**Kick-off: palm-sized indoor FPV quadcopter**

A consumer brand in the hobby trade wants an ultra micro whoop: a quadcopter with guarded rotors, flown around the house by live video. Its buyers are beginners. They crash often, and few own a soldering iron. The brand has it made under contract, 20,000 a year. Processes and suppliers are open.

What it has to do:

- **Carrying:** fit a case pocket 95 mm wide, 120 mm long and 40 mm deep, with any aerial or lead trailing straight behind.
- **Mass:** 40 g at most, ready to fly.
- **Lift:** at least twice its own weight at full throttle. Each rotor and its mounting must carry 0.22 N.
- **Flight time:** 2.5 minutes of mixed indoor flying on a charge.
- **Cell:** take the 3.8 V, 250 mAh stick cells that pilots already own. They are 11.5 mm wide, 6.5 mm high and 45 mm long, give up to 15 A, and have a two-pole JST PH socket standing 6 mm out of one end. They swell by up to 0.5 mm in height. Changing one takes no tools.
- **Crashes:** a flat wall must not reach a blade. The craft flies on after a 2 m fall onto a hard floor, in any attitude.
- **Picture:** a lens angle of at least 100 degrees, with no rotor guard in view. It must show the way ahead while the craft flies 15 to 25 degrees nose down.
- **Radio:** control at 2.4 GHz, and a picture at 5.8 GHz with no more than 25 mW, to suit the sets and goggles in use.
- **Electronics:** the flight controller mounts on the 25.5 mm square hole pattern, so that spares from other makers fit.
- **Set-up:** by micro-B USB cable, without opening the craft. Allow for a plug body of 10.6 x 8.5 mm.
- **Repair:** the owner changes a propeller by hand, and a motor without soldering.

## Design

## What lift leaves for mass

I plan for 33 g, a weight of 0.033 × 9.81 = 0.32 N, or 0.08 N a rotor in the hover. I expect about 0.18 N from a small rotor at full throttle. Four give 0.72 N, which lifts twice its own weight only up to 0.72 / (2 × 9.81) = 37 g. So lift limits the mass before the 40 g does.

A 2 m fall brings 0.033 × 9.81 × 2 = 0.65 J at 6.3 m/s. That governs the shape of the frame far more than flight does.

## Fitting four rotors into 95 mm

| Choice | Taken | Alternative | Why it loses |
|---|---|---|---|
| Rotor | 31 mm, shafts 47 mm apart, 82.6 mm over the ducts | 40 mm | Ducts of 44.6 mm and the same 11.4 mm gap for the camera make 100.6 mm |
| | | 25 mm | Ideal hover power rises by 31/25, or 24 % |
| Drive | Brushed coreless motor, direct | Brushless motor | Longer life, but 24 power switches instead of 4 on a board that also carries receiver and picture overlay |
| Airframe | One moulding | Flat plate with four guards | Four more pieces, whose joints take every hit |
| Cell | Below the boards | On top | About 28.9 + 6.5 + 0.8 = 36 mm fits, but a fifth of the mass rides highest and meets the floor in a flip |

## Torque at the shaft

A 7 x 16 mm motor of 14,000 rpm a volt gives 60 / (2π × 14,000) = 0.68 mN m an ampere.

- Hover: about 0.7 A, 0.48 mN m.
- Full throttle: about 1.5 A, 1.0 mN m. This equals the lasting rating, so there is no reserve: the winding's heating has to be measured, and the firmware's limit on full throttle set to suit.
- Speeding up: 3.7 A, 2.5 mN m, the short-time peak. All four at once, with 0.5 A for the electronics, would draw 4 × 3.7 + 0.5 = 15.3 A. The cell gives 15 A, so the firmware must slow the rise.

There is no gearing. The motor's two sintered bronze sleeves carry the shaft. Diagonal pairs turn the same way, and the speed difference between the pairs gives yaw.

The propeller presses onto the 0.8 mm shaft. Three short flats should grip with about 15 N and 6 mN m, well above lift and peak torque. The motor's seat should hold twice that, so the propeller comes off first. Both grips need testing.

## Ducts that double as bumpers and landing gear

Each duct is a ring 7 mm high. At 19.5 mm above the floor its bore is 16.4 mm in radius, 0.9 mm clear of the blade tips. Three struts, 1 mm wide, hold the motor. They are about 2.5 mm deep at the collar and 0.7 mm at the ring. The outward strut takes 43 % of 0.22 N. With its outer end taken as a hinge, its weakest section lies 4.4 mm from the ring, where stress is 0.095 × 4.4 / (1 × 1.4² / 6) = 1.3 MPa. If the ring held that end rigid, the 0.7 mm section would bear about 0.095 × 2.5 / (1 × 0.7² / 6) = 2.9 MPa. Impact-grade polypropylene yields at about 20 MPa.

Below the collar the socket becomes a stirrup with two legs, which is also the foot. Its windows let the motor's lead out. Eight crush ribs at 6.8 mm grip the 7 mm can, and two ledges support the end cap while a propeller is pressed on.

## Holding a cell that swells

The cell slides in from behind until its front face meets a bulkhead. Ramps on the floor bars lead it in, and their lowest point stays 3 mm off the ground. A foam pad in the roof, squeezed by 0.65 mm, holds the cell by friction at an estimated 6 N. Above the cell 0.8 mm stays free for swelling. A close-fitting rigid cradle would jam on a swollen cell.

## Keeping gyro and picture steady

The controller's holes form a 25.5 mm square turned by 45 degrees, which puts the posts on the bridges between the ducts. Silicone dampers part the gyro from the motors. The video transmitter lies flat above, 2.6 mm clear of the controller, which leaves 1.1 mm of air over the processor.

The camera looks up 20 degrees, the middle of the flying range. Its 9 mm holder sits in a pocket 8.92 mm wide at its lowest point, and a rib in the canopy presses it down through foam. The lens's foremost edge lies 4.7 mm behind the front of the ducts, so a flat wall meets the ducts first.

## Pieces and how they are made

At 20,000 craft a year, moulds suit the plastic and rubber pieces.

| Piece | Material | Process | What that asks of the shape |
|---|---|---|---|
| Frame | Natural PP, impact grade | Injection moulding | 0.6° draft; mould edges that shut on each other lean 3°; two side cores for the canopy's screws |
| Canopy | Clarified, tinted PP, 0.7 mm | Injection moulding | Open below; slides for the lens hole and two screw holes |
| Propellers, two hands | Tinted PA6 | Injection moulding | Blades 0.65 to 0.8 mm thick outside the hub |
| Dampers | Silicone | Compression moulding | A short lower flange that strips from the mould |
| Controller, transmitter | FR4, 0.8 mm | Etched, populated, routed | Controller scalloped round the ducts |
| Two pads | EVA foam | Die cutting | Flat outlines |

PP bends and recovers in a crash. The frame's is an impact grade, as a plain one cracks sooner. PA6 fills thin blades more readily than polycarbonate, and stands the oil of the bearings better in a press fit.

Motors, camera, aerial, connectors, processor, screws and cells are bought.

## Wires, assembly and service

Each motor's twisted pair leaves through the inner window, passes under the duct and plugs into the controller from below. The battery lead leaves under the tail and bends under into the cell's socket. Its keyed plug is the only power switch. The video aerial rises 7 degrees, so that a USB plug passes beneath it.

1. Press the cell pad into the roof.
2. Lower the controller, with its dampers, over the posts. Add the transmitter and camera, and drive four screws.
3. Stick the pad on the camera. Hook the canopy over the lens, swing it down onto two ledges at the tail, and drive two side screws.
4. Press in the motors, plug them in, check their spin and press on the propellers.
5. Slide in the cell.

A worn motor is unplugged and pushed up from both sides of its narrow foot.

## Check against the brief

| Target | Verdict |
|---|---|
| Pocket 95 x 120 x 40 mm | Met: 82.6 x about 105 x 32 mm, with the lead trailing |
| 40 g | Met: 33 g, estimated from the parts of such craft |
| Lift twice the weight | To be tested: 0.72 / 0.32 = 2.2 expected |
| 0.22 N a rotor | Met: at most about 2.9 of 20 MPa in the struts, and less than 2 % of the grip expected from the press fits |
| 2.5 minutes | To be tested: 80 % of 0.25 Ah at 3.3 A gives 3.6 minutes of hover, less in mixed flying |
| Cell fits, swells 0.5 mm, changes without tools | Met: 12.0 mm between the sides for 11.5 mm, 0.8 mm free above, and it pulls out by hand |
| Wall cannot reach a blade | Met: a closed ring, its lowest notch about 1.1 mm above the tips |
| 2 m fall | Missed tail first onto a hard floor: the cell will slip. Other attitudes to be tested |
| 100 degrees, no guard in view | Met: 120 degree lens; the nearest rim lies about 70 degrees off its axis |
| View ahead at 15 to 25 degrees nose down | Met: axis within 5 degrees of level |
| Radio bands, 25 mW | To be tested: both links with the sets and goggles in use, and the transmitter's output |
| 25.5 mm holes | Met: posts 18.03 mm from the centre, and 18.03 × √2 = 25.5 mm |
| USB without opening the craft | Met: about 0.2 mm under the aerial, which also bends |
| Repair | Motors met, by their plugs; propellers to be tested, by their grip |

The weak spots, of which I accept the fourth and sixth, and the first and fifth only if the tests of lift and of the 2 m drop allow it:

- The blades are about 11 % of their chord thick at 0.7 of the radius. Thinner ones would give more thrust a watt, and must replace them if the measured lift falls short.
- Full throttle draws close to 7 A through a battery plug rated at 2 A, and 1.5 A through motor plugs rated at 1 A. Their heating needs measuring, as a hot plug can burn a hand or set off the cell. The firmware limits how long such currents flow, the hover's 3.3 A included, to times still to be found safe with worn plugs, and warns the pilot early enough to land; this may cost flight time.
- In a tail-first fall the cell slides once it is slowed by more than 6 N / 6.75 g = 890 m/s². Any stop from 6.3 m/s within 22 mm exceeds that. A catch behind the cell, opened by hand, must hold it when the drop is repeated; its strength has to be worked out from a measured stop, and its shape round the plug in the cell's socket. It adds mass.
- Brushes wear, so motors are spares.
- The canopy's PP is no impact grade, as the rubber in one would cloud it. A hard knock may crack it. If a 2 m drop does, it needs a thicker wall or an impact grade, cloudy or not.
- The frame's mould has a very thin steel edge between the nose and each front duct. It needs watching for wear.

The model that follows doesn't have the catch yet. The catch and the firmware's times both hold up its release.

design.py (build123d, millimetres) builds the pieces and their assembly, and ends with product, the parts list, where each made piece names the folder of its shop programs. Its other words: bodies: what moves as one, the first standing still; joins: how the copies of a body hold; joints: a tree, each at 0 in the pose drawn; holds_by: the pair that keeps a setting, or hand, or load; stops: copies that meet at the end of a range; cables: drawn only; order: each copy with the way it comes from, and how far; show: about six seconds of the product at work; comes_out: pulls right out; in_place: wound, tied or threaded where it sits; yearly: how many are made in a year; spec: the ratings, loads, sizes and flows of such a product; turn: leaves its place by turning; drives: what moves each axis; balances: it walks, flies, swims or balances. Part 1 of 2:

FILE: design.py
"""Ultra micro FPV whoop: a brushed, ducted quadcopter. The nose points to -y, its left side to +x."""
import functools
from math import cos, pi, radians, sin, sqrt, tan

from build123d import *


# Rotors
ROTOR = 23.5  # half the distance between neighbouring shafts
# name: side in x, side in y, spin seen from above (1: anticlockwise), angle of a blade as parked
ROTORS = {"front left": (1, -1, -1, 31), "front right": (-1, -1, 1, 58), "rear right": (-1, 1, -1, 26), "rear left": (1, 1, 1, 26)}

# Ducts; radii are from the shaft, angles from the outward diagonal
DUCT_Z, DUCT_TOP, BEAD_Z = 16, 23, 21.6
LIP_R, LIP_H = 15.7, 0.7
DUCT_BORE = [(16.2, DUCT_Z + LIP_H), (16.4, 19.5), (16.95, DUCT_TOP)]
DUCT_SKIN = [(17.5, 21.2), (17.15, 19), (17, DUCT_Z)]
BEAD_R, RIM_EDGE = 17.8, 0.3
BACK_R = 17.9  # foot of the thick quarter that faces the boards
NOTCHES, NOTCH_DEPTH, NOTCH_RAMP = [(-17, 17), (105, 134), (-134, -105)], 1.2, 3
STRUT_ANGLES, STRUT_W = (0, 139, -139), 1
STRUT_ROOT = (13.8, 16.4)  # its lower and upper edge at the collar

# Motor sockets, which are the feet too
COLLAR_R, COLLAR_Z, COLLAR_TOP = 4.45, 13.5, 17.5
SOCKET_BORE, RIB_BORE, RIB_W, LEG_RIB_TOP = 6.92, 6.8, 0.4, 6  # at the foot, and over the crush ribs
LEG_RIBS, COLLAR_RIBS = (70, 110, 250, 290), (35, 145, 215, 325)
FOOT_R, FOOT_ROUND, FOOT_T, LEDGE_R = 4.25, 2, 1, 2.4
LEG_W_TOP = 5.2
LEAD_IN = 0.3

# Coreless motor 7 x 16
MOTOR_D, MOTOR_L, MOTOR_Z, SHAFT_D, SHAFT_OUT = 7, 16, 2, 0.8, 4.6
CAN_T, CAP_D, CAP_H, CAP_SPIGOT, TUBE_D, BUSH_D, BUSH_L = 0.3, 6.7, 0.8, 1.6, 2.2, 1.7, 1.4
MAGNET_D, MAGNET_Z, MAGNET_L = 4.9, 4.6, 10.4
WINDING_D, WINDING_T, WINDING_Z, WINDING_L = 6.1, 0.45, 3, 11.6
COMMUTATOR_D, COMMUTATOR_Z, DISC_T, BRUSH_D, BRUSH_Z, BRUSH_L, BRUSH_POST = 1.4, 1.2, 0.8, 0.2, 2, 2.2, 0.6
AIR = 0.02  # running play on the shaft

PROP_D, BLADES, PROP_Z = 31, 4, 18.5
HUB_D, HUB_H, HUB_TOP, HUB_TIP_D, HUB_WALL = 6.6, 3, 5.6, 1.6, 0.9
PROP_BORE, PROP_BORE_DEPTH, PROP_BOSS_D, HUB_ROOM = 0.81, 4.1, 2.4, 3.2
PROP_FLATS, PROP_FLATS_L = 0.76, 1.6  # only these grip: about 15 N, half of what holds the motor, and 6 mN m
BLADE_TRAIL, BLADE_CAMBER, BLADE_EDGE = 2.4, 0.05, 0.3
AEROFOIL = [(0, 0), (0.2, 0.75), (0.6, 1), (0.85, 0.8), (1, 0)]  # share of the chord from the trailing edge, share of the swell between the edges
# radius, reach of the leading edge, height of the trailing and of the leading edge, thickness
BLADE = [(1.5, 1.1, 0.4, 2.2, 0.85), (4, 2.5, 0.4, 2.7, 0.8), (7, 3.8, 0.4, 3.1, 0.75), (11, 3.4, 0.4, 2.7, 0.7), (15.6, 2.1, 0.5, 2, 0.65)]

# Bridges and posts; the board's holes are the whoop standard, 25.5 square turned 45 degrees
POST = 25.5 / sqrt(2)
POSTS = [(POST, 0), (0, POST), (-POST, 0), (0, -POST)]
BRIDGE_W, BRIDGE_T, BRIDGE_L = 4, 1.3, 15
PAD_D, PAD_TOP, POST_D, POST_TOP = 4.4, 17.8, 2.8, 22.2
PILOT_D, PILOT_DEPTH = 1.1, 4.6
SIDE_BOSS_D, SIDE_BOSS_X = 2.8, 23.1
REST_X, REST_Y, REST_L = 4.4, 24.6, 1.6  # two ledges under the whole wall of the canopy's tail
SCREW_D, SCREW_L, SCREW_PITCH, WASHER_D, WASHER_T, HEAD_D, HEAD_H = 1.4, 4, 0.45, 3.6, 0.3, 2.4, 1
WIDE_WASHER_D = 5  # wider than the controller's holes

# Cell (250 mAh stick) and its cradle
CELL_W, CELL_H, CELL_L, CELL_Z, CELL_Y, CELL_ROUND = 11.5, 6.5, 42, 5, -22.3, 1.2  # the pouch
CELL_CAP_L, CELL_CAP_T, CELL_TAB_T = 3, 1, 0.2
CRADLE_T, CELL_PLAY, CELL_SWELL, RAIL_H, BULKHEAD_T = 0.8, 0.25, 0.8, 2, 1.1
HANGER, HANGER_FOOT = (15.4, 19.2), (12.6, 16)  # from y to y, at the bridge and at the rail
WEB_T, WEB_LEAD = 1.3, 0.9
BARS, RAMP_W, RAMP_L, RAMP_DROP = [(-12.4, -10), (7.4, 12.2)], 9, 3, 1.2  # from y to y; a ramp behind each lifts the cell's nose
# The pad, pinched in the roof, bears on 90 mm2 of the cell. Squeezed by a fifth, its EVA foam presses with 6 N: the cell slides at about 6 N, whatever its length and width
CELL_PAD, CELL_PAD_SQUEEZE, CELL_PAD_PINCH, CELL_PAD_TILT = (12.4, 10, 3), 0.65, 0.2, 3
ROOF_T, ROOF_LIP, ROOF_FOOT, FOAM_CORNER = 1, 1.2, 7, 1
DRAFT = 0.6
SHUT_OFF = 3  # lean of the edges along which the mould's halves shut on each other

# Camera and its shelf
TILT, LENS_Y, LENS_Z, LENS_D, LENS_L = 20, -35, 19.2, 10, 3.5
GLASS_D, LENS_STEP_D, LENS_STEP = 4.4, 7.6, 0.5
NECK_D, HOLDER_AT, HOLDER_W, HOLDER_L, HOLDER_CORNER, SENSOR_T = 7, 5, 9, 5, 1, 1  # M7 lens
CHEEK_X, CHEEK_Z, SHELF_LIP, STOP_CORE_Z = HOLDER_W / 2 - 0.04, 10.4, 0.8, 14.6  # a pocket that pinches the holder
CAMERA_PAD, CAMERA_PAD_AT = (7, 5, 3), 8  # on the holder, so far behind the lens's face; the canopy's rib squeezes it by a quarter, with about 1.5 N

# Canopy, a thin-wall moulding in clarified and tinted PP, which gives in a crash
CANOPY_T, RIB_Y, RIB_Z = 0.7, -25, 22.8
SKIRT_Z, SKIRT_R, SKIRT_DRAFT, NOSE_FLARE = 22.4, 18.1, 8, 10
LENS_PROUD, LENS_HOLE, CHIN_Z, BROW_Z = 0.8, 10.4, 12.5, 25.8
SPINE = [(0, 28.8), (31, 27.6)]  # y and z along the top
RAMP = [(8.2, 29.8), (11.8, 26.3)]  # x and z from the spine down to a wing
WING_CROWN, WING_TIP_Z = (17.5, 25.7), 24.2
FLAP_DRAFT, FLAP_W, FLAP_END_W, FLAP_Z, FLAP_HOLE = 1, 7.6, 6, 13.4, 1.6
CHEEK_CUT = (-29, -33.4)  # y where a cheek leaves the skirt and where it meets the chin
TAIL_CUT = [(25.5, SKIRT_Z), (28.8, 24.6), (29.2, 31)]
SLOT_W, SLOT_Y, SLOT_FLARE_Y, SLOT_END_W = 4.6, 13.7, 22.6, 8.8
CANOPY_EDGE, BROW_ROUND, WING_ROUND = 1.6, 2, 2

# Flight controller, dampers, video transmitter
PCB_T, FC_Z, FC_SCALLOP, FC_REACH, FC_TAIL, FC_CORNER, FC_HOLE = 0.8, 18.8, 18.7, 21.4, 29.4, 1, 4
FC_NOTCH_R = 2.4  # lets the tail pass the canopy's ledges
DAMPER_D, DAMPER_SQUEEZE = 4.9, 0.2
MCU_W, MCU_H, MCU_PITCH, MCU_ROW, MCU_LEAD = 7, 1.5, 0.5, 12, (1, 0.22, 0.3)  # LQFP-48
MOTOR_SOCKET_AT, MOTOR_SOCKET, MOTOR_PIN_PITCH = (12.4, 3.4), (4.25, 3.2, 4.2), 1.25  # PicoBlade 53047
MOTOR_SOCKET_OFF, MOTOR_PIN_D, SOCKET_WALL = 0.45, 0.4, 0.5
MOTOR_PLUG, PLUG_SEAT, MOTOR_PLUG_OUT, PLUG_GRIP = (3.25, 2.2, 3.2), 1, 1, 0.04  # PicoBlade 51021
USB, USB_Y, USB_MOUTH, USB_TONGUE, USB_CORNER, USB_DEPTH = (7.5, 5, 2.45), 30.2, (6.9, 1.85), (5, 0.6), 0.9, 3.5  # micro-B; a plug's 10.6 x 8.5 body passes under the antenna
USB_WINDOW, USB_WINDOW_PITCH, USB_PIN, USB_PITCH = (0.7, 0.9), 4.8, (0.25, 0.6, 0.15), 0.65
VTX_W, VTX_L, VTX_Y, VTX_CORNER, VTX_HOLE = 16, 20, 1, 1, 1.6
VTX_TONGUES = [(-POST, 5.4), (POST, 8)]  # the post that each reaches, and its width

# Solder holes and wires
PAD_HOLE, CELL_PAD_HOLE, CELL_PADS = 0.5, 1.2, [(-1.7, 22.4), (1.7, 22.4)]
FC_PADS = {"video out": (-9.2, -7.4), "channel": (3.5, -12.2), "5 V": (5.2, -12.2), "ground": (6.9, -12.2), "video in": (-4, -13.2), "aerial": (-6.2, 12.4)}
VTX_PADS = {"video out": (-4.4, -7.4), "camera 5 V": (-2.6, -7.4), "camera ground": (-0.8, -7.4), "channel": (3, -7.4), "5 V": (4.8, -7.4), "ground": (6.6, -7.4)}
LEAD_D, WIRE_D, BATTERY_WIRE_D, LEAD_TWISTS, LEAD_BEND = 0.7, 0.8, 1.6, 3, 4
MOTOR_LEAD = [(3, 1.7), (6, 2.2), (11, 5.5)]  # distance inward from the shaft, height

# Video antenna
ANTENNA_AT, ANTENNA_RISE = (2, 22, 25.85), 7  # where its sleeve begins
ANTENNA = [(0, 3), (12.6, 3.2), (13.2, 4.3), (22.8, 4.3), (24, 2.9), (37.6, 2.9)]  # distance along it and diameter
COAX_D, COAX_X, COAX_Y, BRAID, GLUE = 1.2, 2.7, 8.4, (1.6, 2.2, 0.6), (2.6, 4.6, 1.8)
CORE_D, CORE_LAND = 0.3, (0.6, 1)

# Battery connection: JST PH, two poles at 2.0. The craft has the shrouded pins, the cell the PHR-2 housing. Heights are from the row of pins, toward the key
PLUG_AT, PLUG_YAW, PLUG_BODY = (1.2, 51, 14.5), 6, (4.9, 5, 3.2)
PH_PITCH, PH_PIN, PH_PIN_L, PH_OFF, PH_PLAY = 2, 0.5, 3.4, -0.55, 0.05  # the pins lie off the shroud's middle
PH_SHROUD, PH_ROOM, PH_FLANGE, PH_CONTACT = (5.9, 7.2, 4.5), (4.9, 4.8, 3.5), (5.8, 2.05, 4.5), (1.2, 5.6, 1.5)
PH_KEY, PH_WINDOW, PH_WINDOW_PITCH, PH_WINDOW_BACK, PH_BARB = (1.1, 3.2), 0.8, 3.6, 2.8, 0.25

ON_FLOOR = (Align.CENTER, Align.CENTER, Align.MIN)
HANGING = (Align.CENTER, Align.CENTER, Align.MAX)
AFT = (Align.CENTER, Align.MIN, Align.CENTER)
CAMERA_PLANE = Plane((0, LENS_Y, LENS_Z), x_dir=(1, 0, 0), z_dir=(0, -cos(radians(TILT)), sin(radians(TILT))))


def slope(degrees):
    return tan(radians(degrees))


def by_camera(back, up):
    """y and z of a point so far behind the lens's face and above its axis."""
    point = CAMERA_PLANE.from_local_coords((0, up, -back))
    return point.Y, point.Z


def duct_places():
    """Each shaft on the floor, with x along the outward diagonal."""
    return PolarLocations(ROTOR * sqrt(2), 4, start_angle=45)


# ---------------------------------------------------------------- frame

@functools.cache
def motor_seat():
    """The room for a 7 mm motor: a drafted bore with straight crush ribs that grip the can in collar and legs, and ledges under the end cap"""
    foot = SOCKET_BORE / 2
    mouth = foot + (COLLAR_TOP - MOTOR_Z) * slope(DRAFT)
    with BuildPart() as part:
        with BuildSketch(Plane.XZ):
            Polygon((0, FOOT_T), (LEDGE_R - LEAD_IN, FOOT_T), (LEDGE_R, MOTOR_Z), (foot, MOTOR_Z), (mouth, COLLAR_TOP), (0, COLLAR_TOP), align=None)
        revolve(axis=Axis.Z)
        for angles, top, lead_in in ((LEG_RIBS, LEG_RIB_TOP, foot), (COLLAR_RIBS, COLLAR_TOP, foot + LEAD_IN)):
            with BuildSketch(Plane.XY.offset(MOTOR_Z)):
                with Locations(*[Location((0, 0), angle) for angle in angles]):
                    Rectangle(COLLAR_R, RIB_W, align=(Align.MIN, Align.CENTER))
                Circle(RIB_BORE / 2, mode=Mode.SUBTRACT)
            extrude(amount=top - MOTOR_Z, mode=Mode.SUBTRACT)
            with Locations((0, 0, top)):
                Cone(RIB_BORE / 2 - 0.05, lead_in, 4 * LEAD_IN, align=HANGING)
    return part.part


@functools.cache
def socket_windows():
    """Two windows below the collar leave a stirrup, whose legs taper toward the foot."""
    foot = LEG_W_TOP / 2 - COLLAR_Z * slope(SHUT_OFF)
    with BuildPart() as part:
        with BuildSketch(Plane.XZ):
            Polygon((foot, 0), (MOTOR_D, 0), (MOTOR_D, COLLAR_Z), (LEG_W_TOP / 2, COLLAR_Z), align=None)
            mirror(about=Plane.YZ)
        extrude(amount=MOTOR_D, both=True)
    return part.part


@functools.cache
def duct():
    """One duct with its struts and motor socket, about the shaft; x points outward."""
    with BuildPart() as socket:
        with BuildSketch(Plane.XZ) as section:
            Polygon((0, 0), (FOOT_R, 0), (COLLAR_R, DUCT_Z), (COLLAR_R - 0.05, COLLAR_TOP), (0, COLLAR_TOP), align=None)
            fillet(section.vertices().group_by(Axis.Y)[0].sort_by(Axis.X)[-1], FOOT_ROUND)
        revolve(axis=Axis.Z)
        add(motor_seat(), mode=Mode.SUBTRACT)
        add(socket_windows(), mode=Mode.SUBTRACT)
    with BuildPart() as back:  # the thick quarter
        with BuildSketch(Plane.XZ):
            Polygon((DUCT_BORE[1][0], DUCT_Z), (BACK_R, DUCT_Z), (BEAD_R, DUCT_TOP - RIM_EDGE), (DUCT_SKIN[1][0], DUCT_TOP - RIM_EDGE), align=None)
        revolve(axis=Axis.Z)
        with BuildSketch(Plane.XY.offset(DUCT_Z)):
            Rectangle(ROTOR, ROTOR, rotation=135, align=(Align.MIN, Align.MIN))
        extrude(amount=DUCT_TOP - DUCT_Z, taper=-SHUT_OFF, mode=Mode.INTERSECT)
    with BuildPart() as part:
        with BuildSketch(Plane.XZ):  # flared ring with a lip below and a bead above
            with BuildLine():
                Polyline(DUCT_SKIN[-1], (LIP_R, DUCT_Z), (LIP_R, DUCT_Z + LIP_H), DUCT_BORE[0])
                ThreePointArc(*DUCT_BORE)
                Polyline(DUCT_BORE[-1], (BEAD_R - RIM_EDGE, DUCT_TOP), (BEAD_R, DUCT_TOP - RIM_EDGE), (BEAD_R, BEAD_Z), DUCT_SKIN[0])
                ThreePointArc(*DUCT_SKIN)
            make_face()
        revolve(axis=Axis.Z)
        add(back)
        for start, end in NOTCHES:
            with BuildSketch(Plane.YZ.rotated((0, 0, (start + end) / 2))):
                top, floor = (DUCT_SKIN[0][0] * sin(radians((end - start) / 2 - less)) for less in (0, NOTCH_RAMP))
                Polygon((-top, DUCT_TOP), (-floor, DUCT_TOP - NOTCH_DEPTH), (floor, DUCT_TOP - NOTCH_DEPTH), (top, DUCT_TOP), align=None)
            extrude(amount=ROTOR, mode=Mode.SUBTRACT)
        add(socket)
        for angle in STRUT_ANGLES:
            with BuildSketch(Plane.XZ.rotated((0, 0, angle))):
                Polygon((FOOT_R - 0.2, STRUT_ROOT[0]), (LIP_R + 0.2, DUCT_Z), (LIP_R + 0.2, DUCT_Z + LIP_H), (FOOT_R - 0.2, STRUT_ROOT[1]), align=None)
            extrude(amount=STRUT_W / 2, both=True)
    return part.part


CRADLE_X = CELL_W / 2 + CELL_PLAY
CRADLE_FLOOR, RAIL_TOP, CELL_TOP = CELL_Z - CRADLE_T, CELL_Z + RAIL_H, CELL_Z + CELL_H
CRADLE_LEAN = (DUCT_Z - CRADLE_FLOOR) * slope(DRAFT)
CRADLE_FRONT = CELL_Y - BULKHEAD_T
CELL_PAD_PLANE = Plane((0, 0, CELL_TOP - CELL_PAD_SQUEEZE), x_dir=(1, 0, 0), z_dir=(0, -sin(radians(CELL_PAD_TILT)), cos(radians(CELL_PAD_TILT))))
ROOF_END = CELL_PAD[1] / 2 - CELL_PAD_PINCH + CRADLE_T
CAMERA_L = HOLDER_AT + HOLDER_L + SENSOR_T
SHELF = [by_camera(back, -HOLDER_W / 2) for back in (HOLDER_AT, CAMERA_L)]  # its front and rear edge
LIP = (SHELF[0][0] - CRADLE_T, SHELF[0][1] + SHELF_LIP)
CHEEK_TOP_Y = LIP[0] + 3


def on_roof(along, up):
    """y and z of a point so far aft of the cell pad's middle and above its back."""
    point = CELL_PAD_PLANE.from_local_coords((0, along, CELL_PAD[2] + up))
    return point.Y, point.Z


def on_stop(z, behind=0):
    """y and z on the sloping wall behind the camera."""
    return SHELF[1][0] + behind + (z - SHELF[1][1]) * slope(TILT), z


# The upper edge of a side frame, from the front bridge over the roof to the rear bridge
CRADLE_EDGE = [(-HANGER[0], DUCT_Z), (-HANGER_FOOT[0], RAIL_TOP), (-ROOF_FOOT, RAIL_TOP), on_roof(-ROOF_END, ROOF_T), on_roof(ROOF_END, ROOF_T),
               (ROOF_FOOT, RAIL_TOP), (HANGER_FOOT[0], RAIL_TOP), (HANGER[0], DUCT_Z)]


@functools.cache
def cradle():
    """Two side frames, a bulkhead that stops the cell's whole face, two floor bars with ramps, a sloping roof for the pad, and a web over the mouth"""
    inside = CRADLE_X + CELL_H * slope(DRAFT)
    web_z = CELL_TOP + CELL_SWELL
    with BuildPart() as part:
        with BuildSketch(Plane.XZ):
            Polygon((0, CRADLE_FLOOR), (inside + CRADLE_T, CRADLE_FLOOR), (inside + CRADLE_T + CRADLE_LEAN, DUCT_Z), (0, DUCT_Z), align=None)
            mirror(about=Plane.YZ)
        extrude(amount=ROTOR, both=True)
        with BuildSketch(Plane.YZ):
            Polygon((CRADLE_FRONT + CRADLE_LEAN, CRADLE_FLOOR), (HANGER_FOOT[1], CRADLE_FLOOR), (HANGER[1], DUCT_Z), *CRADLE_EDGE[::-1], (CRADLE_FRONT, DUCT_Z), align=None)
        extrude(amount=ROTOR, both=True, mode=Mode.INTERSECT)
        add(cell_room(inside), mode=Mode.SUBTRACT)
        for front, rear in BARS:
            with Locations((0, (front + rear) / 2, CRADLE_FLOOR)):
                Box(2 * inside, rear - front, CRADLE_T, align=ON_FLOOR)
            with BuildSketch(Plane.YZ):
                Polygon((rear, CRADLE_FLOOR), (rear + RAMP_L, CRADLE_FLOOR - RAMP_DROP), (rear + RAMP_L, CELL_Z - RAMP_DROP), (rear, CELL_Z), align=None)
            extrude(amount=RAMP_W / 2, both=True)
        with BuildSketch(Plane.YZ):
            front, taper = POST - WEB_T, (DUCT_Z - web_z) * slope(DRAFT)
            Polygon((front, web_z), (POST - WEB_LEAD, web_z), (POST, web_z + WEB_LEAD), (POST + taper, DUCT_Z), (front - taper, DUCT_Z), align=None)
        extrude(amount=inside, both=True)
    return part.part


def cell_room(inside):
    """All between the side frames and behind the bulkhead, but for the roof and the two lips that pinch the pad"""
    pad_end, lip_z = ROOF_END - CRADLE_T, -ROOF_LIP
    on_bulkhead = lambda z: (CELL_Y + (z - CELL_TOP) * slope(DRAFT), z)
    with BuildPart() as part:
        with BuildSketch(Plane.XZ):
            Polygon((0, CRADLE_FLOOR), (inside, CRADLE_FLOOR), (inside - CRADLE_LEAN, DUCT_Z), (0, DUCT_Z), align=None)
            mirror(about=Plane.YZ)
        extrude(amount=ROTOR, both=True)
        with BuildSketch(Plane.YZ):
            Polygon(on_bulkhead(CRADLE_FLOOR), (ROTOR, CRADLE_FLOOR), (ROTOR, DUCT_Z), on_bulkhead(DUCT_Z), align=None)
            Polygon(on_roof(-pad_end, 0), on_roof(-pad_end - 0.1, lip_z), on_roof(-ROOF_END - ROOF_T, lip_z), on_roof(-ROOF_END - ROOF_T, ROOF_T), on_roof(ROOF_END + ROOF_T, ROOF_T),
                    on_roof(ROOF_END + ROOF_T, lip_z), on_roof(pad_end + 0.1, lip_z), on_roof(pad_end, 0), align=None, mode=Mode.SUBTRACT)
        extrude(amount=ROTOR, both=True, mode=Mode.INTERSECT)
    return part.part


@functools.cache
def camera_seat():
    """The room above the shelf, with a lead-in for the camera's holder"""
    (front_y, _), (_, rear_z) = SHELF
    mouth = CHEEK_X + (DUCT_Z - rear_z) * slope(DRAFT)
    with BuildPart() as part:
        with BuildSketch(Plane.YZ):
            Polygon(LIP, (front_y, LIP[1]), *SHELF, on_stop(DUCT_TOP), (LIP[0], DUCT_TOP), align=None)
        extrude(amount=CELL_W, both=True)
        with BuildSketch(Plane.XZ):
            Polygon((0, rear_z), (CHEEK_X, rear_z), (mouth, DUCT_Z - LEAD_IN), (mouth + LEAD_IN, DUCT_Z), (mouth + LEAD_IN, DUCT_TOP), (0, DUCT_TOP), align=None)
            mirror(about=Plane.YZ)
        extrude(amount=2 * ROTOR, mode=Mode.INTERSECT)
    return part.part


@functools.cache
def camera_shelf():
    """A sloping shelf with a lip, between two cheeks that stand out from the bulkhead; its back wall rises past the lens's axis, to take a hit on the nose"""
    (_, front_z), (rear_y, _) = SHELF
    lean = (DUCT_Z - CHEEK_Z) * slope(DRAFT)
    root = CRADLE_FRONT + CRADLE_LEAN
    with BuildPart() as part:
        with BuildSketch(Plane.YZ):
            Polygon((LIP[0], front_z - CRADLE_T + LEAD_IN), (rear_y, CHEEK_Z), (root, CHEEK_Z), (root, DUCT_Z), (CHEEK_TOP_Y, DUCT_Z), LIP, align=None)
        extrude(amount=CELL_W, both=True)
        with BuildSketch(Plane.XZ):
            Polygon((0, CHEEK_Z), (CHEEK_X + CRADLE_T, CHEEK_Z), (CHEEK_X + CRADLE_T + lean, DUCT_Z), (0, DUCT_Z), align=None)
            mirror(about=Plane.YZ)
        extrude(amount=2 * ROTOR, mode=Mode.INTERSECT)
        add(camera_seat(), mode=Mode.SUBTRACT)
        with BuildSketch(Plane.YZ):  # cored out behind the back wall
            Polygon(on_stop(CHEEK_Z, CRADLE_T), (root, CHEEK_Z), (root, STOP_CORE_Z), on_stop(STOP_CORE_Z, CRADLE_T), align=None)
        extrude(amount=CHEEK_X, both=True, mode=Mode.SUBTRACT)
    return part.part


def post():
    """A seat and a pin for one damper, from the bridge's underside"""
    seat, top, pin = PAD_TOP - DUCT_Z, POST_TOP - DUCT_Z, POST_D / 2
    lean = (top - seat) * slope(DRAFT)
    with BuildPart() as part:
        with BuildSketch(Plane.XZ):
            Polygon((0, 0), (PAD_D / 2, 0), (PAD_D / 2 - lean, seat), (pin + lean / 2, seat), (pin - lean / 2, top - LEAD_IN), (pin - LEAD_IN, top), (0, top), align=None)
        revolve(axis=Axis.Z)
    return part.part


def side_planes(x):
    """The planes of the two canopy screws, facing outward."""
    return [Plane((side * x, 0, DUCT_Z), x_dir=(0, 1, 0), z_dir=(side, 0, 0)) for side in (1, -1)]


@functools.cache
def make_frame():
    with BuildPart() as part:
        with duct_places():
            add(duct())
        with Locations((0, 0, DUCT_Z)), PolarLocations(POST, 4):
            Box(BRIDGE_W, BRIDGE_L, BRIDGE_T, align=ON_FLOOR)
            add(post())
        add(cradle())
        add(camera_shelf())
        with BuildSketch(Plane.XY.offset(BEAD_Z)):
            with Locations((REST_X, REST_Y)):
                Rectangle(ROTOR - DUCT_SKIN[0][0] - REST_X, REST_L, align=(Align.MIN, Align.CENTER))
            mirror(about=Plane.YZ)
        extrude(amount=SKIRT_Z - BEAD_Z, taper=DRAFT)
        with Locations(*side_planes(SIDE_BOSS_X)):
            Cylinder(SIDE_BOSS_D / 2, PILOT_DEPTH, align=HANGING)
            Cylinder(PILOT_D / 2, PILOT_DEPTH - CANOPY_T, align=HANGING, mode=Mode.SUBTRACT)
        lean = PILOT_DEPTH / 2 * slope(DRAFT)
        with Locations((0, 0, POST_TOP)), PolarLocations(POST, 4):
            Cone(PILOT_D / 2 - lean, PILOT_D / 2 + lean, PILOT_DEPTH, align=HANGING, mode=Mode.SUBTRACT)
    return part.part


# ---------------------------------------------------------------- canopy

BELOW, ABOVE = CHIN_Z - 2, 32  # the canopy's hull is built between these heights, then trimmed


def skirt_radius(z, inset):
    return SKIRT_R + inset + (z - SKIRT_Z) * slope(SKIRT_DRAFT)


@functools.cache
def canopy_hull(inset):
    """The canopy as a solid: its outside, or with an inset the room within."""
    face_y, face_z = by_camera(LENS_PROUD, 0)
    on_face = lambda z: (face_y + (z - face_z) * slope(TILT), z)
    on_flap = lambda z: (SIDE_BOSS_X + CANOPY_T + (DUCT_Z - z) * slope(FLAP_DRAFT), z)
    brow, shoulder = on_face(BROW_Z), on_flap(WING_TIP_Z)
    with BuildPart() as part:
        with BuildSketch(Plane.YZ.offset(-2 * ROTOR)) as side:  # nose, brow and spine
            with BuildLine():
                ThreePointArc(brow, *SPINE)
                Polyline(SPINE[-1], (SPINE[-1][0], BELOW - 2), on_face(BELOW - 2), brow)
            make_face()
            fillet(side.vertices().sort_by_distance((*brow, 0))[0], BROW_ROUND)
            if inset:
                offset(amount=-inset)
        extrude(amount=4 * ROTOR)
        with BuildSketch(Plane.XZ.offset(-2 * ROTOR)) as front:  # ramps, wings and flaps
            with BuildLine():
                Polyline((0, BELOW), (0, ABOVE), (RAMP[0][0], ABOVE), *RAMP)
                ThreePointArc(RAMP[1], WING_CROWN, shoulder)
                Polyline(shoulder, on_flap(BELOW), (0, BELOW))
            make_face()
            fillet([front.vertices().sort_by_distance((*corner, 0))[0] for corner in (shoulder, RAMP[1])], WING_ROUND)
            mirror(about=Plane.YZ)
            if inset:
                offset(amount=-inset)
        extrude(amount=4 * ROTOR, mode=Mode.INTERSECT)
        creases = part.edges().filter_by(GeomType.ELLIPSE).filter_by(lambda e: e.length > ROTOR and RAMP[0][0] < abs(e.center().X) < RAMP[1][0])
        fillet(creases, WING_ROUND - inset)
        foot = skirt_radius(BELOW - 1, inset)
        for way in (1, -1):  # a cone of room round each duct; the front ones run out straight along the nose
            with BuildSketch(Plane.XY.offset(BELOW - 1)):
                with Locations(Location((way * ROTOR, -ROTOR), way * NOSE_FLARE)):
                    Circle(foot)
                    Rectangle(2 * foot, ROTOR, align=(Align.CENTER, Align.MAX))
            extrude(amount=ABOVE - BELOW, taper=-SKIRT_DRAFT, mode=Mode.SUBTRACT)
            with Locations(Location((way * ROTOR, ROTOR, BELOW - 1), 90)):
                Cone(foot, skirt_radius(ABOVE, inset), ABOVE - BELOW + 1, align=ON_FLOOR, mode=Mode.SUBTRACT)
        skirts = part.faces().filter_by(lambda f: abs(f.normal_at().Z - sin(radians(SKIRT_DRAFT))) < 0.003)
        rims = [e for f in skirts for e in f.edges()]
        fillet([e for e in rims if rims.count(e) == 1 and e.center().Z > CHIN_Z and e.center().Y < TAIL_CUT[-1][0]], CANOPY_EDGE - inset)
    return part.part


@functools.cache
def canopy_underside():
    """All that lies below the canopy's lower edge and behind its tail."""
    far = 3 * ROTOR
    with BuildPart() as part:
        with BuildSketch(Plane.YZ.offset(-far)):
            Polygon((-far, 0), (far, 0), (far, ABOVE), (TAIL_CUT[-1][0], ABOVE), *TAIL_CUT[::-1], (CHEEK_CUT[0], SKIRT_Z), (CHEEK_CUT[1], CHIN_Z), (-far, CHIN_Z), align=None)
        extrude(amount=2 * far)
        with BuildSketch(Plane.YZ.offset(-far)) as flap:
            Polygon((-FLAP_END_W / 2, FLAP_Z), (FLAP_END_W / 2, FLAP_Z), (FLAP_W / 2, SKIRT_Z), (-FLAP_W / 2, SKIRT_Z), align=None)
            fillet(flap.vertices().group_by(Axis.Y)[0], WING_ROUND)
        extrude(amount=2 * far, mode=Mode.SUBTRACT)
    return part.part


@functools.cache
def canopy_slot():
    """The opening in the tail, over the rear screw and the USB socket; it flares round the antenna."""
    end = TAIL_CUT[-1][0]
    with BuildPart() as part:
        with BuildSketch(Plane.XY.offset(SKIRT_Z)):
            with Locations((0, SLOT_Y + ROTOR / 2)):
                SlotOverall(ROTOR, SLOT_W, rotation=90)
            Polygon((-SLOT_W / 2, SLOT_FLARE_Y), (SLOT_W / 2, SLOT_FLARE_Y), (SLOT_END_W / 2, end), (-SLOT_END_W / 2, end), align=None)
        extrude(amount=ABOVE - SKIRT_Z)
    return part.part


@functools.cache
def canopy_room():
    """The room within, less a rib from skirt to skirt that presses on the camera's pad."""
    lean = (ABOVE - RIB_Z) * slope(DRAFT)
    with BuildPart() as part:
        add(canopy_hull(CANOPY_T))
        with BuildSketch(Plane.YZ):
            Polygon((RIB_Y - CANOPY_T / 2, RIB_Z), (RIB_Y + CANOPY_T / 2, RIB_Z), (RIB_Y + CANOPY_T / 2 + lean, ABOVE), (RIB_Y - CANOPY_T / 2 - lean, ABOVE), align=None)
        extrude(amount=ROTOR, both=True, mode=Mode.SUBTRACT)
    return part.part


@functools.cache
def lens_opening():
    """Level, as its slide draws; round on the sloping face."""
    y, z = by_camera(LENS_PROUD + CANOPY_T / 2, 0)
    with BuildPart() as part:
        with BuildSketch(Plane.XZ.offset(-y - LENS_L)):
            with Locations((0, z)):
                Ellipse(LENS_HOLE / 2, (LENS_HOLE * cos(radians(TILT)) + CANOPY_T * sin(radians(TILT))) / 2)
        extrude(amount=ROTOR)
        with Locations(CAMERA_PLANE.offset(-LENS_PROUD - 2 * CANOPY_T)):
            Box(ROTOR, ROTOR, ROTOR, align=HANGING, mode=Mode.SUBTRACT)
    return part.part


@functools.cache
def make_canopy():
    with BuildPart() as part:
        add(canopy_hull(0))
        add([canopy_underside(), canopy_slot()], mode=Mode.SUBTRACT)
        add(canopy_room(), mode=Mode.SUBTRACT)
        add(lens_opening(), mode=Mode.SUBTRACT)
        with Locations(*side_planes(SIDE_BOSS_X)):
            Cylinder(FLAP_HOLE / 2, 4 * CANOPY_T, mode=Mode.SUBTRACT)
    return part.part


# ---------------------------------------------------------------- propellers

def blade_line(row, spin, side):
    """y and z across a blade from its trailing edge: side 1 is its back, -1 its face, 0 the camber line."""
    _, lead, low, high, thickness = row
    chord = lead + BLADE_TRAIL
    return [(spin * (along * chord - BLADE_TRAIL), low + along * (high - low) + 4 * along * (1 - along) * BLADE_CAMBER * chord + side * (BLADE_EDGE + share * (thickness - BLADE_EDGE)) / 2) for along, share in AEROFOIL]


@functools.cache
def propeller(spin):
    with BuildPart() as blade:
        for row in BLADE:
            back, face = blade_line(row, spin, 1), blade_line(row, spin, -1)
            with BuildSketch(Plane.YZ.offset(row[0])):
                with BuildLine():
                    Spline(*back)
                    ThreePointArc(back[-1], (spin * (row[1] + BLADE_EDGE / 3), row[3]), face[-1])
                    Spline(*face[::-1])
                    Line(face[0], back[0])
                make_face()
        loft()
        Cylinder(PROP_D / 2, 4 * HUB_TOP, rotation=(0, 0, 180), mode=Mode.INTERSECT)
    with BuildPart() as part:
        with BuildSketch(Plane.XZ.rotated((0, 0, 45))):  # spinner
            with BuildLine():
                Polyline((HUB_TIP_D / 2, HUB_TOP), (0, HUB_TOP), (0, 0), (HUB_D / 2, 0), (HUB_D / 2, HUB_H))
                TangentArc((HUB_D / 2, HUB_H), (HUB_TIP_D / 2, HUB_TOP), tangent=(-0.1, 1))
            make_face()
        revolve(axis=Axis.Z)
        with PolarLocations(0, BLADES):
            add(blade)
        add(propeller_hollows(), mode=Mode.SUBTRACT)
    return part.part


@functools.cache
def propeller_hollows():
    """The cored ring under the spinner, and the bore for the 0.8 shaft, with three short flats at its end that the shaft crushes"""
    room, boss, bore, taper = HUB_D / 2 - HUB_WALL, PROP_BOSS_D / 2, PROP_BORE / 2, HUB_ROOM * slope(2)
    with BuildPart() as part:
        with BuildSketch(Plane.XZ) as section:
            Polygon((boss, 0), (room, 0), (room - taper, HUB_ROOM), (boss + taper, HUB_ROOM), align=None)
            fillet(section.vertices().group_by(Axis.Y)[-1], HUB_WALL / 3)
            Polygon((0, 0), (bore + LEAD_IN, 0), (0, bore + LEAD_IN), align=None)
        revolve(axis=Axis.Z)
        Cylinder(bore, PROP_BORE_DEPTH - PROP_FLATS_L, align=ON_FLOOR)
        with BuildSketch():
            Circle(bore)
            RegularPolygon(PROP_FLATS / 2, 3, major_radius=False, mode=Mode.INTERSECT)
        extrude(amount=PROP_BORE_DEPTH)
    return part.part


def make_propeller_cw():
    return propeller(-1)


def make_propeller_ccw():
    return propeller(1)


# ---------------------------------------------------------------- damper, pads and boards

def make_damper():
    """A silicone spool, drawn free: its waist holds the board, and a screw's wide washer or the transmitter squeezes it down to the post's top"""
    groove, height = FC_Z - PAD_TOP, POST_TOP - PAD_TOP + DAMPER_SQUEEZE
    with BuildPart() as part:
        with BuildSketch(Plane.XZ) as section:
            Polygon((POST_D / 2, 0), (DAMPER_D / 2, 0), (DAMPER_D / 2, groove), (FC_HOLE / 2, groove), (FC_HOLE / 2, groove + PCB_T), (DAMPER_D / 2, groove + PCB_T),
                    (DAMPER_D / 2, height), (POST_D / 2, height), align=None)
            ends = section.vertices().group_by(Axis.Y)
            chamfer([ends[0].sort_by(Axis.X)[0], ends[0].sort_by(Axis.X)[-1], ends[-1].sort_by(Axis.X)[-1]], LEAD_IN)
        revolve(axis=Axis.Z)
    return part.part


def foam_pad(width, length, thickness):
    """EVA foam, self-adhesive on one face"""
    with BuildPart() as part:
        with BuildSketch():
            RectangleRounded(width, length, FOAM_CORNER)
        extrude(amount=thickness)
    return part.part


def make_cell_pad():
    return foam_pad(*CELL_PAD)


def make_camera_pad():
    return foam_pad(*CAMERA_PAD)


def motor_socket_place(side_x, side_y):
    """Under the controller, in its coordinates: z points down, and the pins lie along y."""
    return Plane((side_x * MOTOR_SOCKET_AT[0], side_y * MOTOR_SOCKET_AT[1], 0), x_dir=(0, side_x, 0), z_dir=(0, 0, -1)).location


@functools.cache
def make_flight_controller():
    with BuildPart() as part:
        with BuildSketch() as outline:
            with Locations((0, (FC_TAIL - FC_REACH) / 2)):
                Rectangle(2 * FC_REACH, FC_TAIL + FC_REACH)
            with duct_places():
                Circle(FC_SCALLOP, mode=Mode.SUBTRACT)
            with Locations((0, REST_Y)), GridLocations(2 * (REST_X - LEAD_IN + FC_NOTCH_R), 0, 2, 1):
                Circle(FC_NOTCH_R, mode=Mode.SUBTRACT)
            fillet(outline.vertices(), FC_CORNER)
            with Locations(*POSTS):
                Circle(FC_HOLE / 2, mode=Mode.SUBTRACT)
            with Locations(*CELL_PADS):
                Circle(CELL_PAD_HOLE / 2, mode=Mode.SUBTRACT)
            with Locations(*FC_PADS.values()):
                Circle(PAD_HOLE / 2, mode=Mode.SUBTRACT)
            with Locations(*[(x * MOTOR_SOCKET_AT[0], y * MOTOR_SOCKET_AT[1]) for x, y, _, _ in ROTORS.values()]), GridLocations(0, MOTOR_PIN_PITCH, 1, 2):
                Circle(PAD_HOLE / 2, mode=Mode.SUBTRACT)
        extrude(amount=PCB_T)
    return part.part


@functools.cache
def make_video_transmitter():
    """Two tongues are screwed to the front and rear posts, and there keep the controller down"""
    with BuildPart() as part:
        with BuildSketch() as outline:
            with Locations((0, VTX_Y)):
                Rectangle(VTX_W, VTX_L)
            for post_y, width in VTX_TONGUES:
                SlotCenterPoint((0, post_y / 2), (0, post_y), width)
            fillet(outline.vertices().filter_by(lambda corner: abs(corner.Y - VTX_Y) < VTX_L / 2 + LEAD_IN), VTX_CORNER)
            with Locations(*[(0, post_y) for post_y, _ in VTX_TONGUES]):
                Circle(VTX_HOLE / 2, mode=Mode.SUBTRACT)
            with Locations(*VTX_PADS.values()):
                Circle(PAD_HOLE / 2, mode=Mode.SUBTRACT)
        extrude(amount=PCB_T)
    return part.part


# ---------------------------------------------------------------- bought: the motor, from the underside of its end cap

CAN_BORE = MOTOR_D - 2 * CAN_T
TUBE_Z = MAGNET_Z - 0.2
BRUSH_Y = (COMMUTATOR_D + BRUSH_D) / 2


def sleeve(outer, inner, start, length):
    with BuildPart() as part:
        with BuildSketch(Plane.XY.offset(start)):
            Circle(outer / 2)
            Circle(inner / 2, mode=Mode.SUBTRACT)
        extrude(amount=length)
    return part.part


def make_motor_can():
    """Drawn steel shell with the central tube that carries magnet and bearings."""
    with BuildPart() as part:
        with BuildSketch(Plane.XZ) as section:
            Polygon((CAN_BORE / 2, CAP_H), (MOTOR_D / 2, CAP_H), (MOTOR_D / 2, MOTOR_L), (BUSH_D / 2, MOTOR_L), (BUSH_D / 2, TUBE_Z), (TUBE_D / 2, TUBE_Z),
                    (TUBE_D / 2, MOTOR_L - CAN_T), (CAN_BORE / 2, MOTOR_L - CAN_T), align=None)
            fillet(section.vertices().group_by(Axis.Y)[-1].sort_by(Axis.X)[-1], CAN_T)
        revolve(axis=Axis.Z)
    return part.part


def make_motor_end_cap():
    """Closes the can, takes the shaft's thrust and carries the two brush posts."""
    with BuildPart() as part:
        Cylinder(CAP_D / 2, CAP_H, align=ON_FLOOR)
        chamfer(part.edges().group_by(Axis.Z)[0], LEAD_IN)
        add(sleeve(CAN_BORE, CAN_BORE - 2 * BRUSH_POST, CAP_H, CAP_SPIGOT))
        with Locations((BRUSH_L, BRUSH_Y, CAP_H), (-BRUSH_L, -BRUSH_Y, CAP_H)):
            Box(BRUSH_POST, BRUSH_POST, CAP_SPIGOT, align=ON_FLOOR)
    return part.part


def make_motor_brush():
    with BuildPart() as part:
        with BuildSketch(Plane.YZ.offset(BRUSH_L - BRUSH_POST / 2)):
            with Locations((BRUSH_Y, BRUSH_Z)):
                Rectangle(BRUSH_D, 2 * BRUSH_D)
        extrude(amount=-BRUSH_L)
    return part.part


def make_motor_magnet():
    return sleeve(MAGNET_D, TUBE_D, MAGNET_Z, MAGNET_L)


def make_motor_bearing():
    return sleeve(BUSH_D, SHAFT_D + 2 * AIR, 0, BUSH_L)


def make_motor_winding():
    return sleeve(WINDING_D, WINDING_D - 2 * WINDING_T, WINDING_Z, WINDING_L)


def make_motor_commutator():
    with BuildPart() as part:
        add(sleeve(COMMUTATOR_D, SHAFT_D, COMMUTATOR_Z, WINDING_Z - COMMUTATOR_Z))
        add(sleeve(WINDING_D - 2 * WINDING_T, SHAFT_D, WINDING_Z, DISC_T))
    return part.part


def make_motor_shaft():
    with BuildPart() as part:
        with Locations((0, 0, CAP_H)):
            Cylinder(SHAFT_D / 2, MOTOR_L + SHAFT_OUT - CAP_H, align=ON_FLOOR)
        chamfer(part.edges().filter_by(GeomType.CIRCLE), SHAFT_D / 8)
    return part.part


# ---------------------------------------------------------------- bought: camera, from the lens's face

def make_camera():
    """Lens barrel in its holder."""
    with BuildPart() as part:
        Cylinder(LENS_D / 2, LENS_L, align=HANGING)
        fillet(part.edges().group_by(Axis.Z)[-1], LENS_STEP)
        Cylinder(NECK_D / 2, HOLDER_AT, align=HANGING)
        with BuildSketch(Plane.XY.offset(-HOLDER_AT)):
            RectangleRounded(HOLDER_W, HOLDER_W, HOLDER_CORNER)
        extrude(amount=-HOLDER_L)
        Cylinder(LENS_STEP_D / 2, LENS_STEP, align=HANGING, mode=Mode.SUBTRACT)
        Cylinder(GLASS_D / 2, LENS_L, align=HANGING, mode=Mode.SUBTRACT)
    return part.part


def make_camera_glass():
    with BuildPart() as part:
        with BuildSketch(Plane.XZ):
            with BuildLine():
                Polyline((0, 0), (0, -LENS_L), (GLASS_D / 2, -LENS_L), (GLASS_D / 2, -LENS_STEP))
                TangentArc((0, 0), (GLASS_D / 2, -LENS_STEP), tangent=(1, 0))
            make_face()
        revolve(axis=Axis.Z)
    return part.part


def make_camera_board():
    with BuildPart() as part:
        with Locations((0, 0, -HOLDER_AT - HOLDER_L)):
            Box(HOLDER_W, HOLDER_W, SENSOR_T, align=HANGING)
    return part.part


# ---------------------------------------------------------------- bought: antenna, cell, connectors, chip, screw

FC_TOP, VTX_TOP = FC_Z + PCB_T, POST_TOP + PCB_T
COAX_Z, GLUE_Y = VTX_TOP + COAX_D / 2, COAX_Y + BRAID[1]


def make_video_antenna():
    """Sleeve dipole in heat-shrink on a pliant coaxial tail, whose braid and core are soldered to the transmitter."""
    rise = Plane(ANTENNA_AT).rotated((ANTENNA_RISE, 0, 0))
    with BuildPart() as part:
        with BuildLine() as tail:
            Line((COAX_X, COAX_Y, COAX_Z), bend := (COAX_X, GLUE_Y + GLUE[1], COAX_Z))
            Spline(bend, ANTENNA_AT, tangents=[(0, 1, 0), rise.y_dir])
        with BuildSketch(Plane((COAX_X, COAX_Y, COAX_Z), z_dir=(0, 1, 0))):
            Circle(COAX_D / 2)
        sweep(path=tail.wire())
        with BuildSketch(rise) as section:
            Polygon((0, 0), *[(d / 2, along) for along, d in ANTENNA], (0, ANTENNA[-1][0]), align=None)
            fillet(section.vertices().group_by(Axis.Y)[-1].sort_by(Axis.X)[-1], LENS_STEP)
        revolve(axis=Axis(ANTENNA_AT, rise.y_dir))
        with Locations((COAX_X, COAX_Y, VTX_TOP)):
            Box(*BRAID, align=(Align.CENTER, Align.MIN, Align.MIN))
        with Locations((COAX_X, COAX_Y, COAX_Z)):
            Cylinder(CORE_D / 2, CORE_LAND[1], rotation=(90, 0, 0), align=ON_FLOOR)
        with Locations((COAX_X, COAX_Y - CORE_LAND[1], VTX_TOP)):
            Box(*CORE_LAND, (COAX_D + CORE_D) / 2 + 0.1, align=ON_FLOOR)
    return part.part


def make_antenna_glue():
    """A bead over the coaxial cable, behind its solder joint: a knock bends the free cable and leaves the joint alone"""
    with BuildPart() as part:
        with BuildSketch(Plane.XZ) as section:
            Rectangle(GLUE[0], GLUE[2], align=(Align.CENTER, Align.MIN))
            fillet(section.vertices().group_by(Axis.Y)[-1], COAX_D)
            with Locations((0, COAX_D / 2)):
                Circle(COAX_D / 2, mode=Mode.SUBTRACT)
            Rectangle(COAX_D / 2, COAX_D / 2, align=(Align.CENTER, Align.MIN), mode=Mode.SUBTRACT)
        extrude(amount=-GLUE[1])
    return part.part


def cell_bar(length):
    with BuildPart() as part:
        with BuildSketch(Plane.XZ):
            RectangleRounded(CELL_W, CELL_H, CELL_ROUND)
        extrude(amount=-length)
    return part.part


def make_cell():
    with BuildPart() as part:
        add(cell_bar(CELL_L))
        chamfer(part.faces().sort_by(Axis.Y)[0].edges(), 2 * LEAD_IN)
    return part.part


def make_cell_cap():
    """A hard cap on the pouch's end: it carries the socket, and shuts each tab in a room of its own"""
    with BuildPart() as part:
        add(cell_bar(CELL_CAP_L))
        with Locations((0, CELL_CAP_L - CELL_CAP_T, 0)):
            Box(*PH_FLANGE, align=AFT, mode=Mode.SUBTRACT)
        with Locations((0, 0, PH_OFF)), GridLocations(PH_PITCH, 0, 2, 1):
            Box(*PH_CONTACT, align=AFT, mode=Mode.SUBTRACT)
    return part.part


def make_cell_socket():
    """PHR-2 housing, from its flange along y: a nose with the key and two barbs"""
    mouth, top = PH_FLANGE[1] + PH_ROOM[1], PH_OFF + PH_ROOM[2] / 2 - PH_PLAY
    with BuildPart() as part:
        with Locations((0, 0, PH_OFF)):
            Box(PH_ROOM[0] - 2 * PH_PLAY, mouth, PH_ROOM[2] - 2 * PH_PLAY, align=AFT)
            chamfer(part.faces().sort_by(Axis.Y)[-1].edges(), LEAD_IN)
            Box(*PH_FLANGE, align=AFT)
        with Locations((0, PH_FLANGE[1], top)):
            Box(PH_KEY[0] - 2 * PH_PLAY, PH_KEY[1] - PH_PLAY, PH_OFF + PH_FLANGE[2] / 2 - top, align=(Align.CENTER, Align.MIN, Align.MIN))
        with Locations((0, PH_FLANGE[1] + PH_WINDOW_BACK, top)), GridLocations(PH_WINDOW_PITCH, 0, 2, 1):
            Cone(PH_WINDOW / 2 - PH_PLAY, PH_WINDOW / 2 - PH_PLAY - PH_BARB, PH_BARB, align=ON_FLOOR)
        with GridLocations(PH_PITCH, 0, 2, 1):
            Box(*PH_CONTACT, align=AFT, mode=Mode.SUBTRACT)
            Box(PH_PIN + LEAD_IN, mouth, PH_PIN + LEAD_IN, align=AFT, mode=Mode.SUBTRACT)
    return part.part


def make_cell_contact():
    """One pole: a female contact in the socket, and the pouch's tab that is soldered to it"""
    with BuildPart() as part:
        Box(*PH_CONTACT, align=AFT)
        with Locations((0, PH_CONTACT[1] - PH_PIN_L, 0)):
            Box(PH_PIN, PH_PIN_L, PH_PIN, align=AFT, mode=Mode.SUBTRACT)
        Box(PH_CONTACT[0], CELL_CAP_L - CELL_CAP_T, CELL_TAB_T, align=(Align.CENTER, Align.MAX, Align.CENTER))
        with Locations((0, CELL_CAP_T - CELL_CAP_L, 0)):
            Box(PH_CONTACT[0], CELL_TAB_T, PH_CONTACT[2], align=AFT)
    return part.part


PH_MOUTH = PLUG_BODY[1] + PH_SHROUD[1]
PH_FLOOR = PH_MOUTH - PH_ROOM[1]

def make_battery_plug():
    """Wire body and shroud, along y. One wall has the slot for the socket's key, and two windows for its barbs."""
    with BuildPart() as part:
        Box(*PLUG_BODY, align=AFT)
        with Locations((0, PLUG_BODY[1], PH_OFF)):
            Box(*PH_SHROUD, align=AFT)
        with Locations((0, PH_FLOOR, PH_OFF)):
            Box(*PH_ROOM, align=AFT, mode=Mode.SUBTRACT)
        with Locations((0, PH_MOUTH, 0)):
            Box(*PH_KEY, PH_SHROUD[2], align=(Align.CENTER, Align.MAX, Align.MIN), mode=Mode.SUBTRACT)
        with Locations((0, PH_MOUTH - PH_WINDOW_BACK, 0)), GridLocations(PH_WINDOW_PITCH, 0, 2, 1):
            Box(PH_WINDOW, PH_WINDOW, PH_SHROUD[2], align=ON_FLOOR, mode=Mode.SUBTRACT)
        with BuildSketch(Plane.XZ), GridLocations(PH_PITCH, 0, 2, 1):
            Circle(BATTERY_WIRE_D / 2)
        extrude(amount=-PH_PITCH, mode=Mode.SUBTRACT)
        with GridLocations(PH_PITCH, 0, 2, 1):
            Box(PH_PIN - PLUG_GRIP, PH_FLOOR, PH_PIN - PLUG_GRIP, align=AFT, mode=Mode.SUBTRACT)
    return part.part


def make_battery_pin():
    """Crimped to its wire, and sunk in the shroud"""
    with BuildPart() as part:
        with Locations((0, PH_PITCH, 0)):
            Box(PH_PIN, PH_FLOOR + PH_PIN_L - PH_PITCH, PH_PIN, align=AFT)
        chamfer(part.faces().sort_by(Axis.Y)[-1].edges(), PH_PIN / 4)
    return part.part


def make_motor_socket():
    """1.25 mm header, from the board's face between its pins."""
    with BuildPart() as part:
        with Locations((0, MOTOR_SOCKET_OFF, 0)):
            Box(*MOTOR_SOCKET, align=ON_FLOOR)
        with Locations((0, MOTOR_SOCKET_OFF, PLUG_SEAT)):
            Box(MOTOR_PLUG[0] - PLUG_GRIP, MOTOR_PLUG[1] - PLUG_GRIP, MOTOR_PLUG[2], align=ON_FLOOR, mode=Mode.SUBTRACT)
            Box(MOTOR_PIN_PITCH, MOTOR_PLUG[1], MOTOR_PLUG[2], align=(Align.CENTER, Align.MIN, Align.MIN), mode=Mode.SUBTRACT)  # keyway
        with GridLocations(MOTOR_PIN_PITCH, 0, 2, 1):
            Cylinder(MOTOR_PIN_D / 2, PCB_T + PAD_HOLE, align=HANGING)
    return part.part


@functools.cache
def make_motor_plug():
    with BuildPart() as part:
        Box(*MOTOR_PLUG, align=ON_FLOOR)
        with Locations((0, MOTOR_PLUG[1] / 2, 0)):  # key
            Box(MOTOR_PIN_PITCH, SOCKET_WALL, MOTOR_PLUG[2], align=ON_FLOOR)
        with Locations((0, 0, MOTOR_SOCKET[2] - PLUG_SEAT)):  # grip
            Box(MOTOR_SOCKET[0], MOTOR_SOCKET[1], MOTOR_PLUG_OUT, align=ON_FLOOR)
    return part.part


def make_usb_socket():
    """Micro-B, from the foot of its mouth, which faces +y."""
    with BuildPart() as part:
        with BuildSketch(Plane.XZ) as shell:
            Rectangle(USB[0], USB[2], align=(Align.CENTER, Align.MIN))
            chamfer(shell.vertices().group_by(Axis.Y)[0], USB_CORNER)
            fillet(shell.vertices().group_by(Axis.Y)[-1], SOCKET_WALL)
        extrude(amount=USB[1])
        with BuildSketch(Plane.XZ) as mouth:
            with Locations((0, USB[2] / 2)):
                Rectangle(*USB_MOUTH)
                chamfer(mouth.vertices().group_by(Axis.Y)[0], USB_CORNER - 0.1)
            with Locations((0, USB[2] / 2 + LEAD_IN)):
                Rectangle(*USB_TONGUE, mode=Mode.SUBTRACT)
        extrude(amount=USB_DEPTH, mode=Mode.SUBTRACT)
        with Locations((0, -USB_DEPTH / 2, USB[2])), GridLocations(USB_WINDOW_PITCH, 0, 2, 1):  # for the plug's latches
            Box(*USB_WINDOW, SOCKET_WALL, align=HANGING, mode=Mode.SUBTRACT)
        with Locations((0, -USB[1], 0)), GridLocations(USB_PITCH, 0, 5, 1):
            Box(*USB_PIN, align=(Align.CENTER, Align.MAX, Align.MIN))
    return part.part


def make_processor():
    with BuildPart() as part:
        Box(MCU_W, MCU_W, MCU_H, align=ON_FLOOR)
        with PolarLocations(MCU_W / 2, 4), GridLocations(0, MCU_PITCH, 1, MCU_ROW):
            Box(*MCU_LEAD, align=(Align.MIN, Align.CENTER, Align.MIN))
    return part.part


def washer_screw(washer_d):
    """Washer-head screw for plastics, with a cross recess."""
    with BuildPart() as part:
        Cylinder(SCREW_D / 2, SCREW_L, align=HANGING)
        chamfer(part.edges().group_by(Axis.Z)[0], LEAD_IN)
        Cylinder(washer_d / 2, WASHER_T, align=ON_FLOOR)
        Cylinder(HEAD_D / 2, HEAD_H, align=ON_FLOOR)
        fillet(part.edges().group_by(Axis.Z)[-1], LEAD_IN)
        with Locations((0, 0, HEAD_H)), PolarLocations(0, 2, angular_range=180):
            Box(SCREW_D, LEAD_IN, HEAD_H - WASHER_T, align=HANGING, mode=Mode.SUBTRACT)
    return part.part


def make_screw():
    return washer_screw(WASHER_D)


def make_wide_screw():
    return washer_screw(WIDE_WASHER_D)


# ---------------------------------------------------------------- where things sit

def motor_place(side_x, side_y):
    return Location((side_x * ROTOR, side_y * ROTOR, MOTOR_Z))


ON_CONTROLLER = Location((0, 0, FC_Z))
MOTORS = [motor_place(x, y) for x, y, _, _ in ROTORS.values()]
SOCKETS = [ON_CONTROLLER * motor_socket_place(x, y) for x, y, _, _ in ROTORS.values()]
PLUGS = [socket * Location((0, MOTOR_SOCKET_OFF, PLUG_SEAT)) for socket in SOCKETS]
PROPS = {spin: [Location((x * ROTOR, y * ROTOR, PROP_Z), angle) for x, y, hand, angle in ROTORS.values() if hand == spin] for spin in (-1, 1)}
CAMERA = CAMERA_PLANE.location
CELL_AXIS = CELL_Z + CELL_H / 2
CELL_SOCKET = Location((0, CELL_Y + CELL_L + CELL_CAP_L - CELL_CAP_T, CELL_AXIS + PH_OFF), (0, 180, 0))  # key down, as the plug comes when its lead is bent under
BATTERY_PLUG = Location(PLUG_AT, PLUG_YAW)
POLES = [Location((side * PH_PITCH / 2, 0, 0)) for side in (-1, 1)]

if __name__ == "__main__":
    can, cap, brush, magnet, bearing = make_motor_can(), make_motor_end_cap(), make_motor_brush(), make_motor_magnet(), make_motor_bearing()
    shaft, winding, commutator = make_motor_shaft(), make_motor_winding(), make_motor_commutator()
    damper, screw, wide_screw = make_damper(), make_screw(), make_wide_screw()
    socket, contact, pin = make_motor_socket(), make_cell_contact(), make_battery_pin()
    assembly = Compound(children=[
        Location() * make_frame(),  # Frame-1
        Location() * make_canopy(),  # Canopy-1
        *[place * make_propeller_cw() for place in PROPS[-1]],  # Propeller CW
        *[place * make_propeller_ccw() for place in PROPS[1]],  # Propeller CCW
        *[place * can for place in MOTORS],  # Motor can
        *[place * cap for place in MOTORS],  # Motor end cap
        *[place * magnet for place in MOTORS],  # Motor magnet
        *[place * Location((0, 0, 0), turn) * brush for place in MOTORS for turn in (0, 180)],  # Motor brush
        *[place * Location((0, 0, z)) * bearing for place in MOTORS for z in (TUBE_Z, MOTOR_L - BUSH_L)],  # Motor bearing
        *[place * shaft for place in MOTORS],  # Motor shaft
        *[place * commutator for place in MOTORS],  # Motor commutator
        *[place * winding for place in MOTORS],  # Motor winding
        ON_CONTROLLER * make_flight_controller(),  # Flight controller-1
        Location((0, 0, FC_TOP)) * make_processor(),  # Processor-1
        Location((0, USB_Y, FC_TOP)) * make_usb_socket(),  # USB socket-1
        *[place * socket for place in SOCKETS],  # Motor socket
        *[place * make_motor_plug() for place in PLUGS],  # Motor plug
        *[Location((x, y, PAD_TOP)) * damper for x, y in POSTS],  # Damper
        *[Location((x, y, POST_TOP)) * wide_screw for x, y in POSTS if x],  # Wide screw
        *[Location((0, y, VTX_TOP)) * screw for y, _ in VTX_TONGUES],  # Screw
        *[plane.location * screw for plane in side_planes(SIDE_BOSS_X + CANOPY_T)],  # Screw
        Location((0, 0, POST_TOP)) * make_video_transmitter(),  # Video transmitter-1
        Location() * make_video_antenna(),  # Video antenna-1
        Location((COAX_X, GLUE_Y, VTX_TOP)) * make_antenna_glue(),  # Antenna glue-1
        CAMERA * make_camera(),  # Camera-1
        CAMERA * make_camera_glass(),  # Camera glass-1
        CAMERA * make_camera_board(),  # Camera board-1
        CAMERA * Location((0, HOLDER_W / 2, -CAMERA_PAD_AT), (-90, 0, 0)) * make_camera_pad(),  # Camera pad-1
        CELL_PAD_PLANE.location * make_cell_pad(),  # Cell pad-1
        Location((0, CELL_Y, CELL_AXIS)) * make_cell(),  # Cell-1
        Location((0, CELL_Y + CELL_L, CELL_AXIS)) * make_cell_cap(),  # Cell cap-1
        CELL_SOCKET * make_cell_socket(),  # Cell socket-1
        *[CELL_SOCKET * pole * contact for pole in POLES],  # Cell contact
        BATTERY_PLUG * make_battery_plug(),  # Battery plug-1
        *[BATTERY_PLUG * pole * pin for pole in POLES],  # Battery pin
    ])
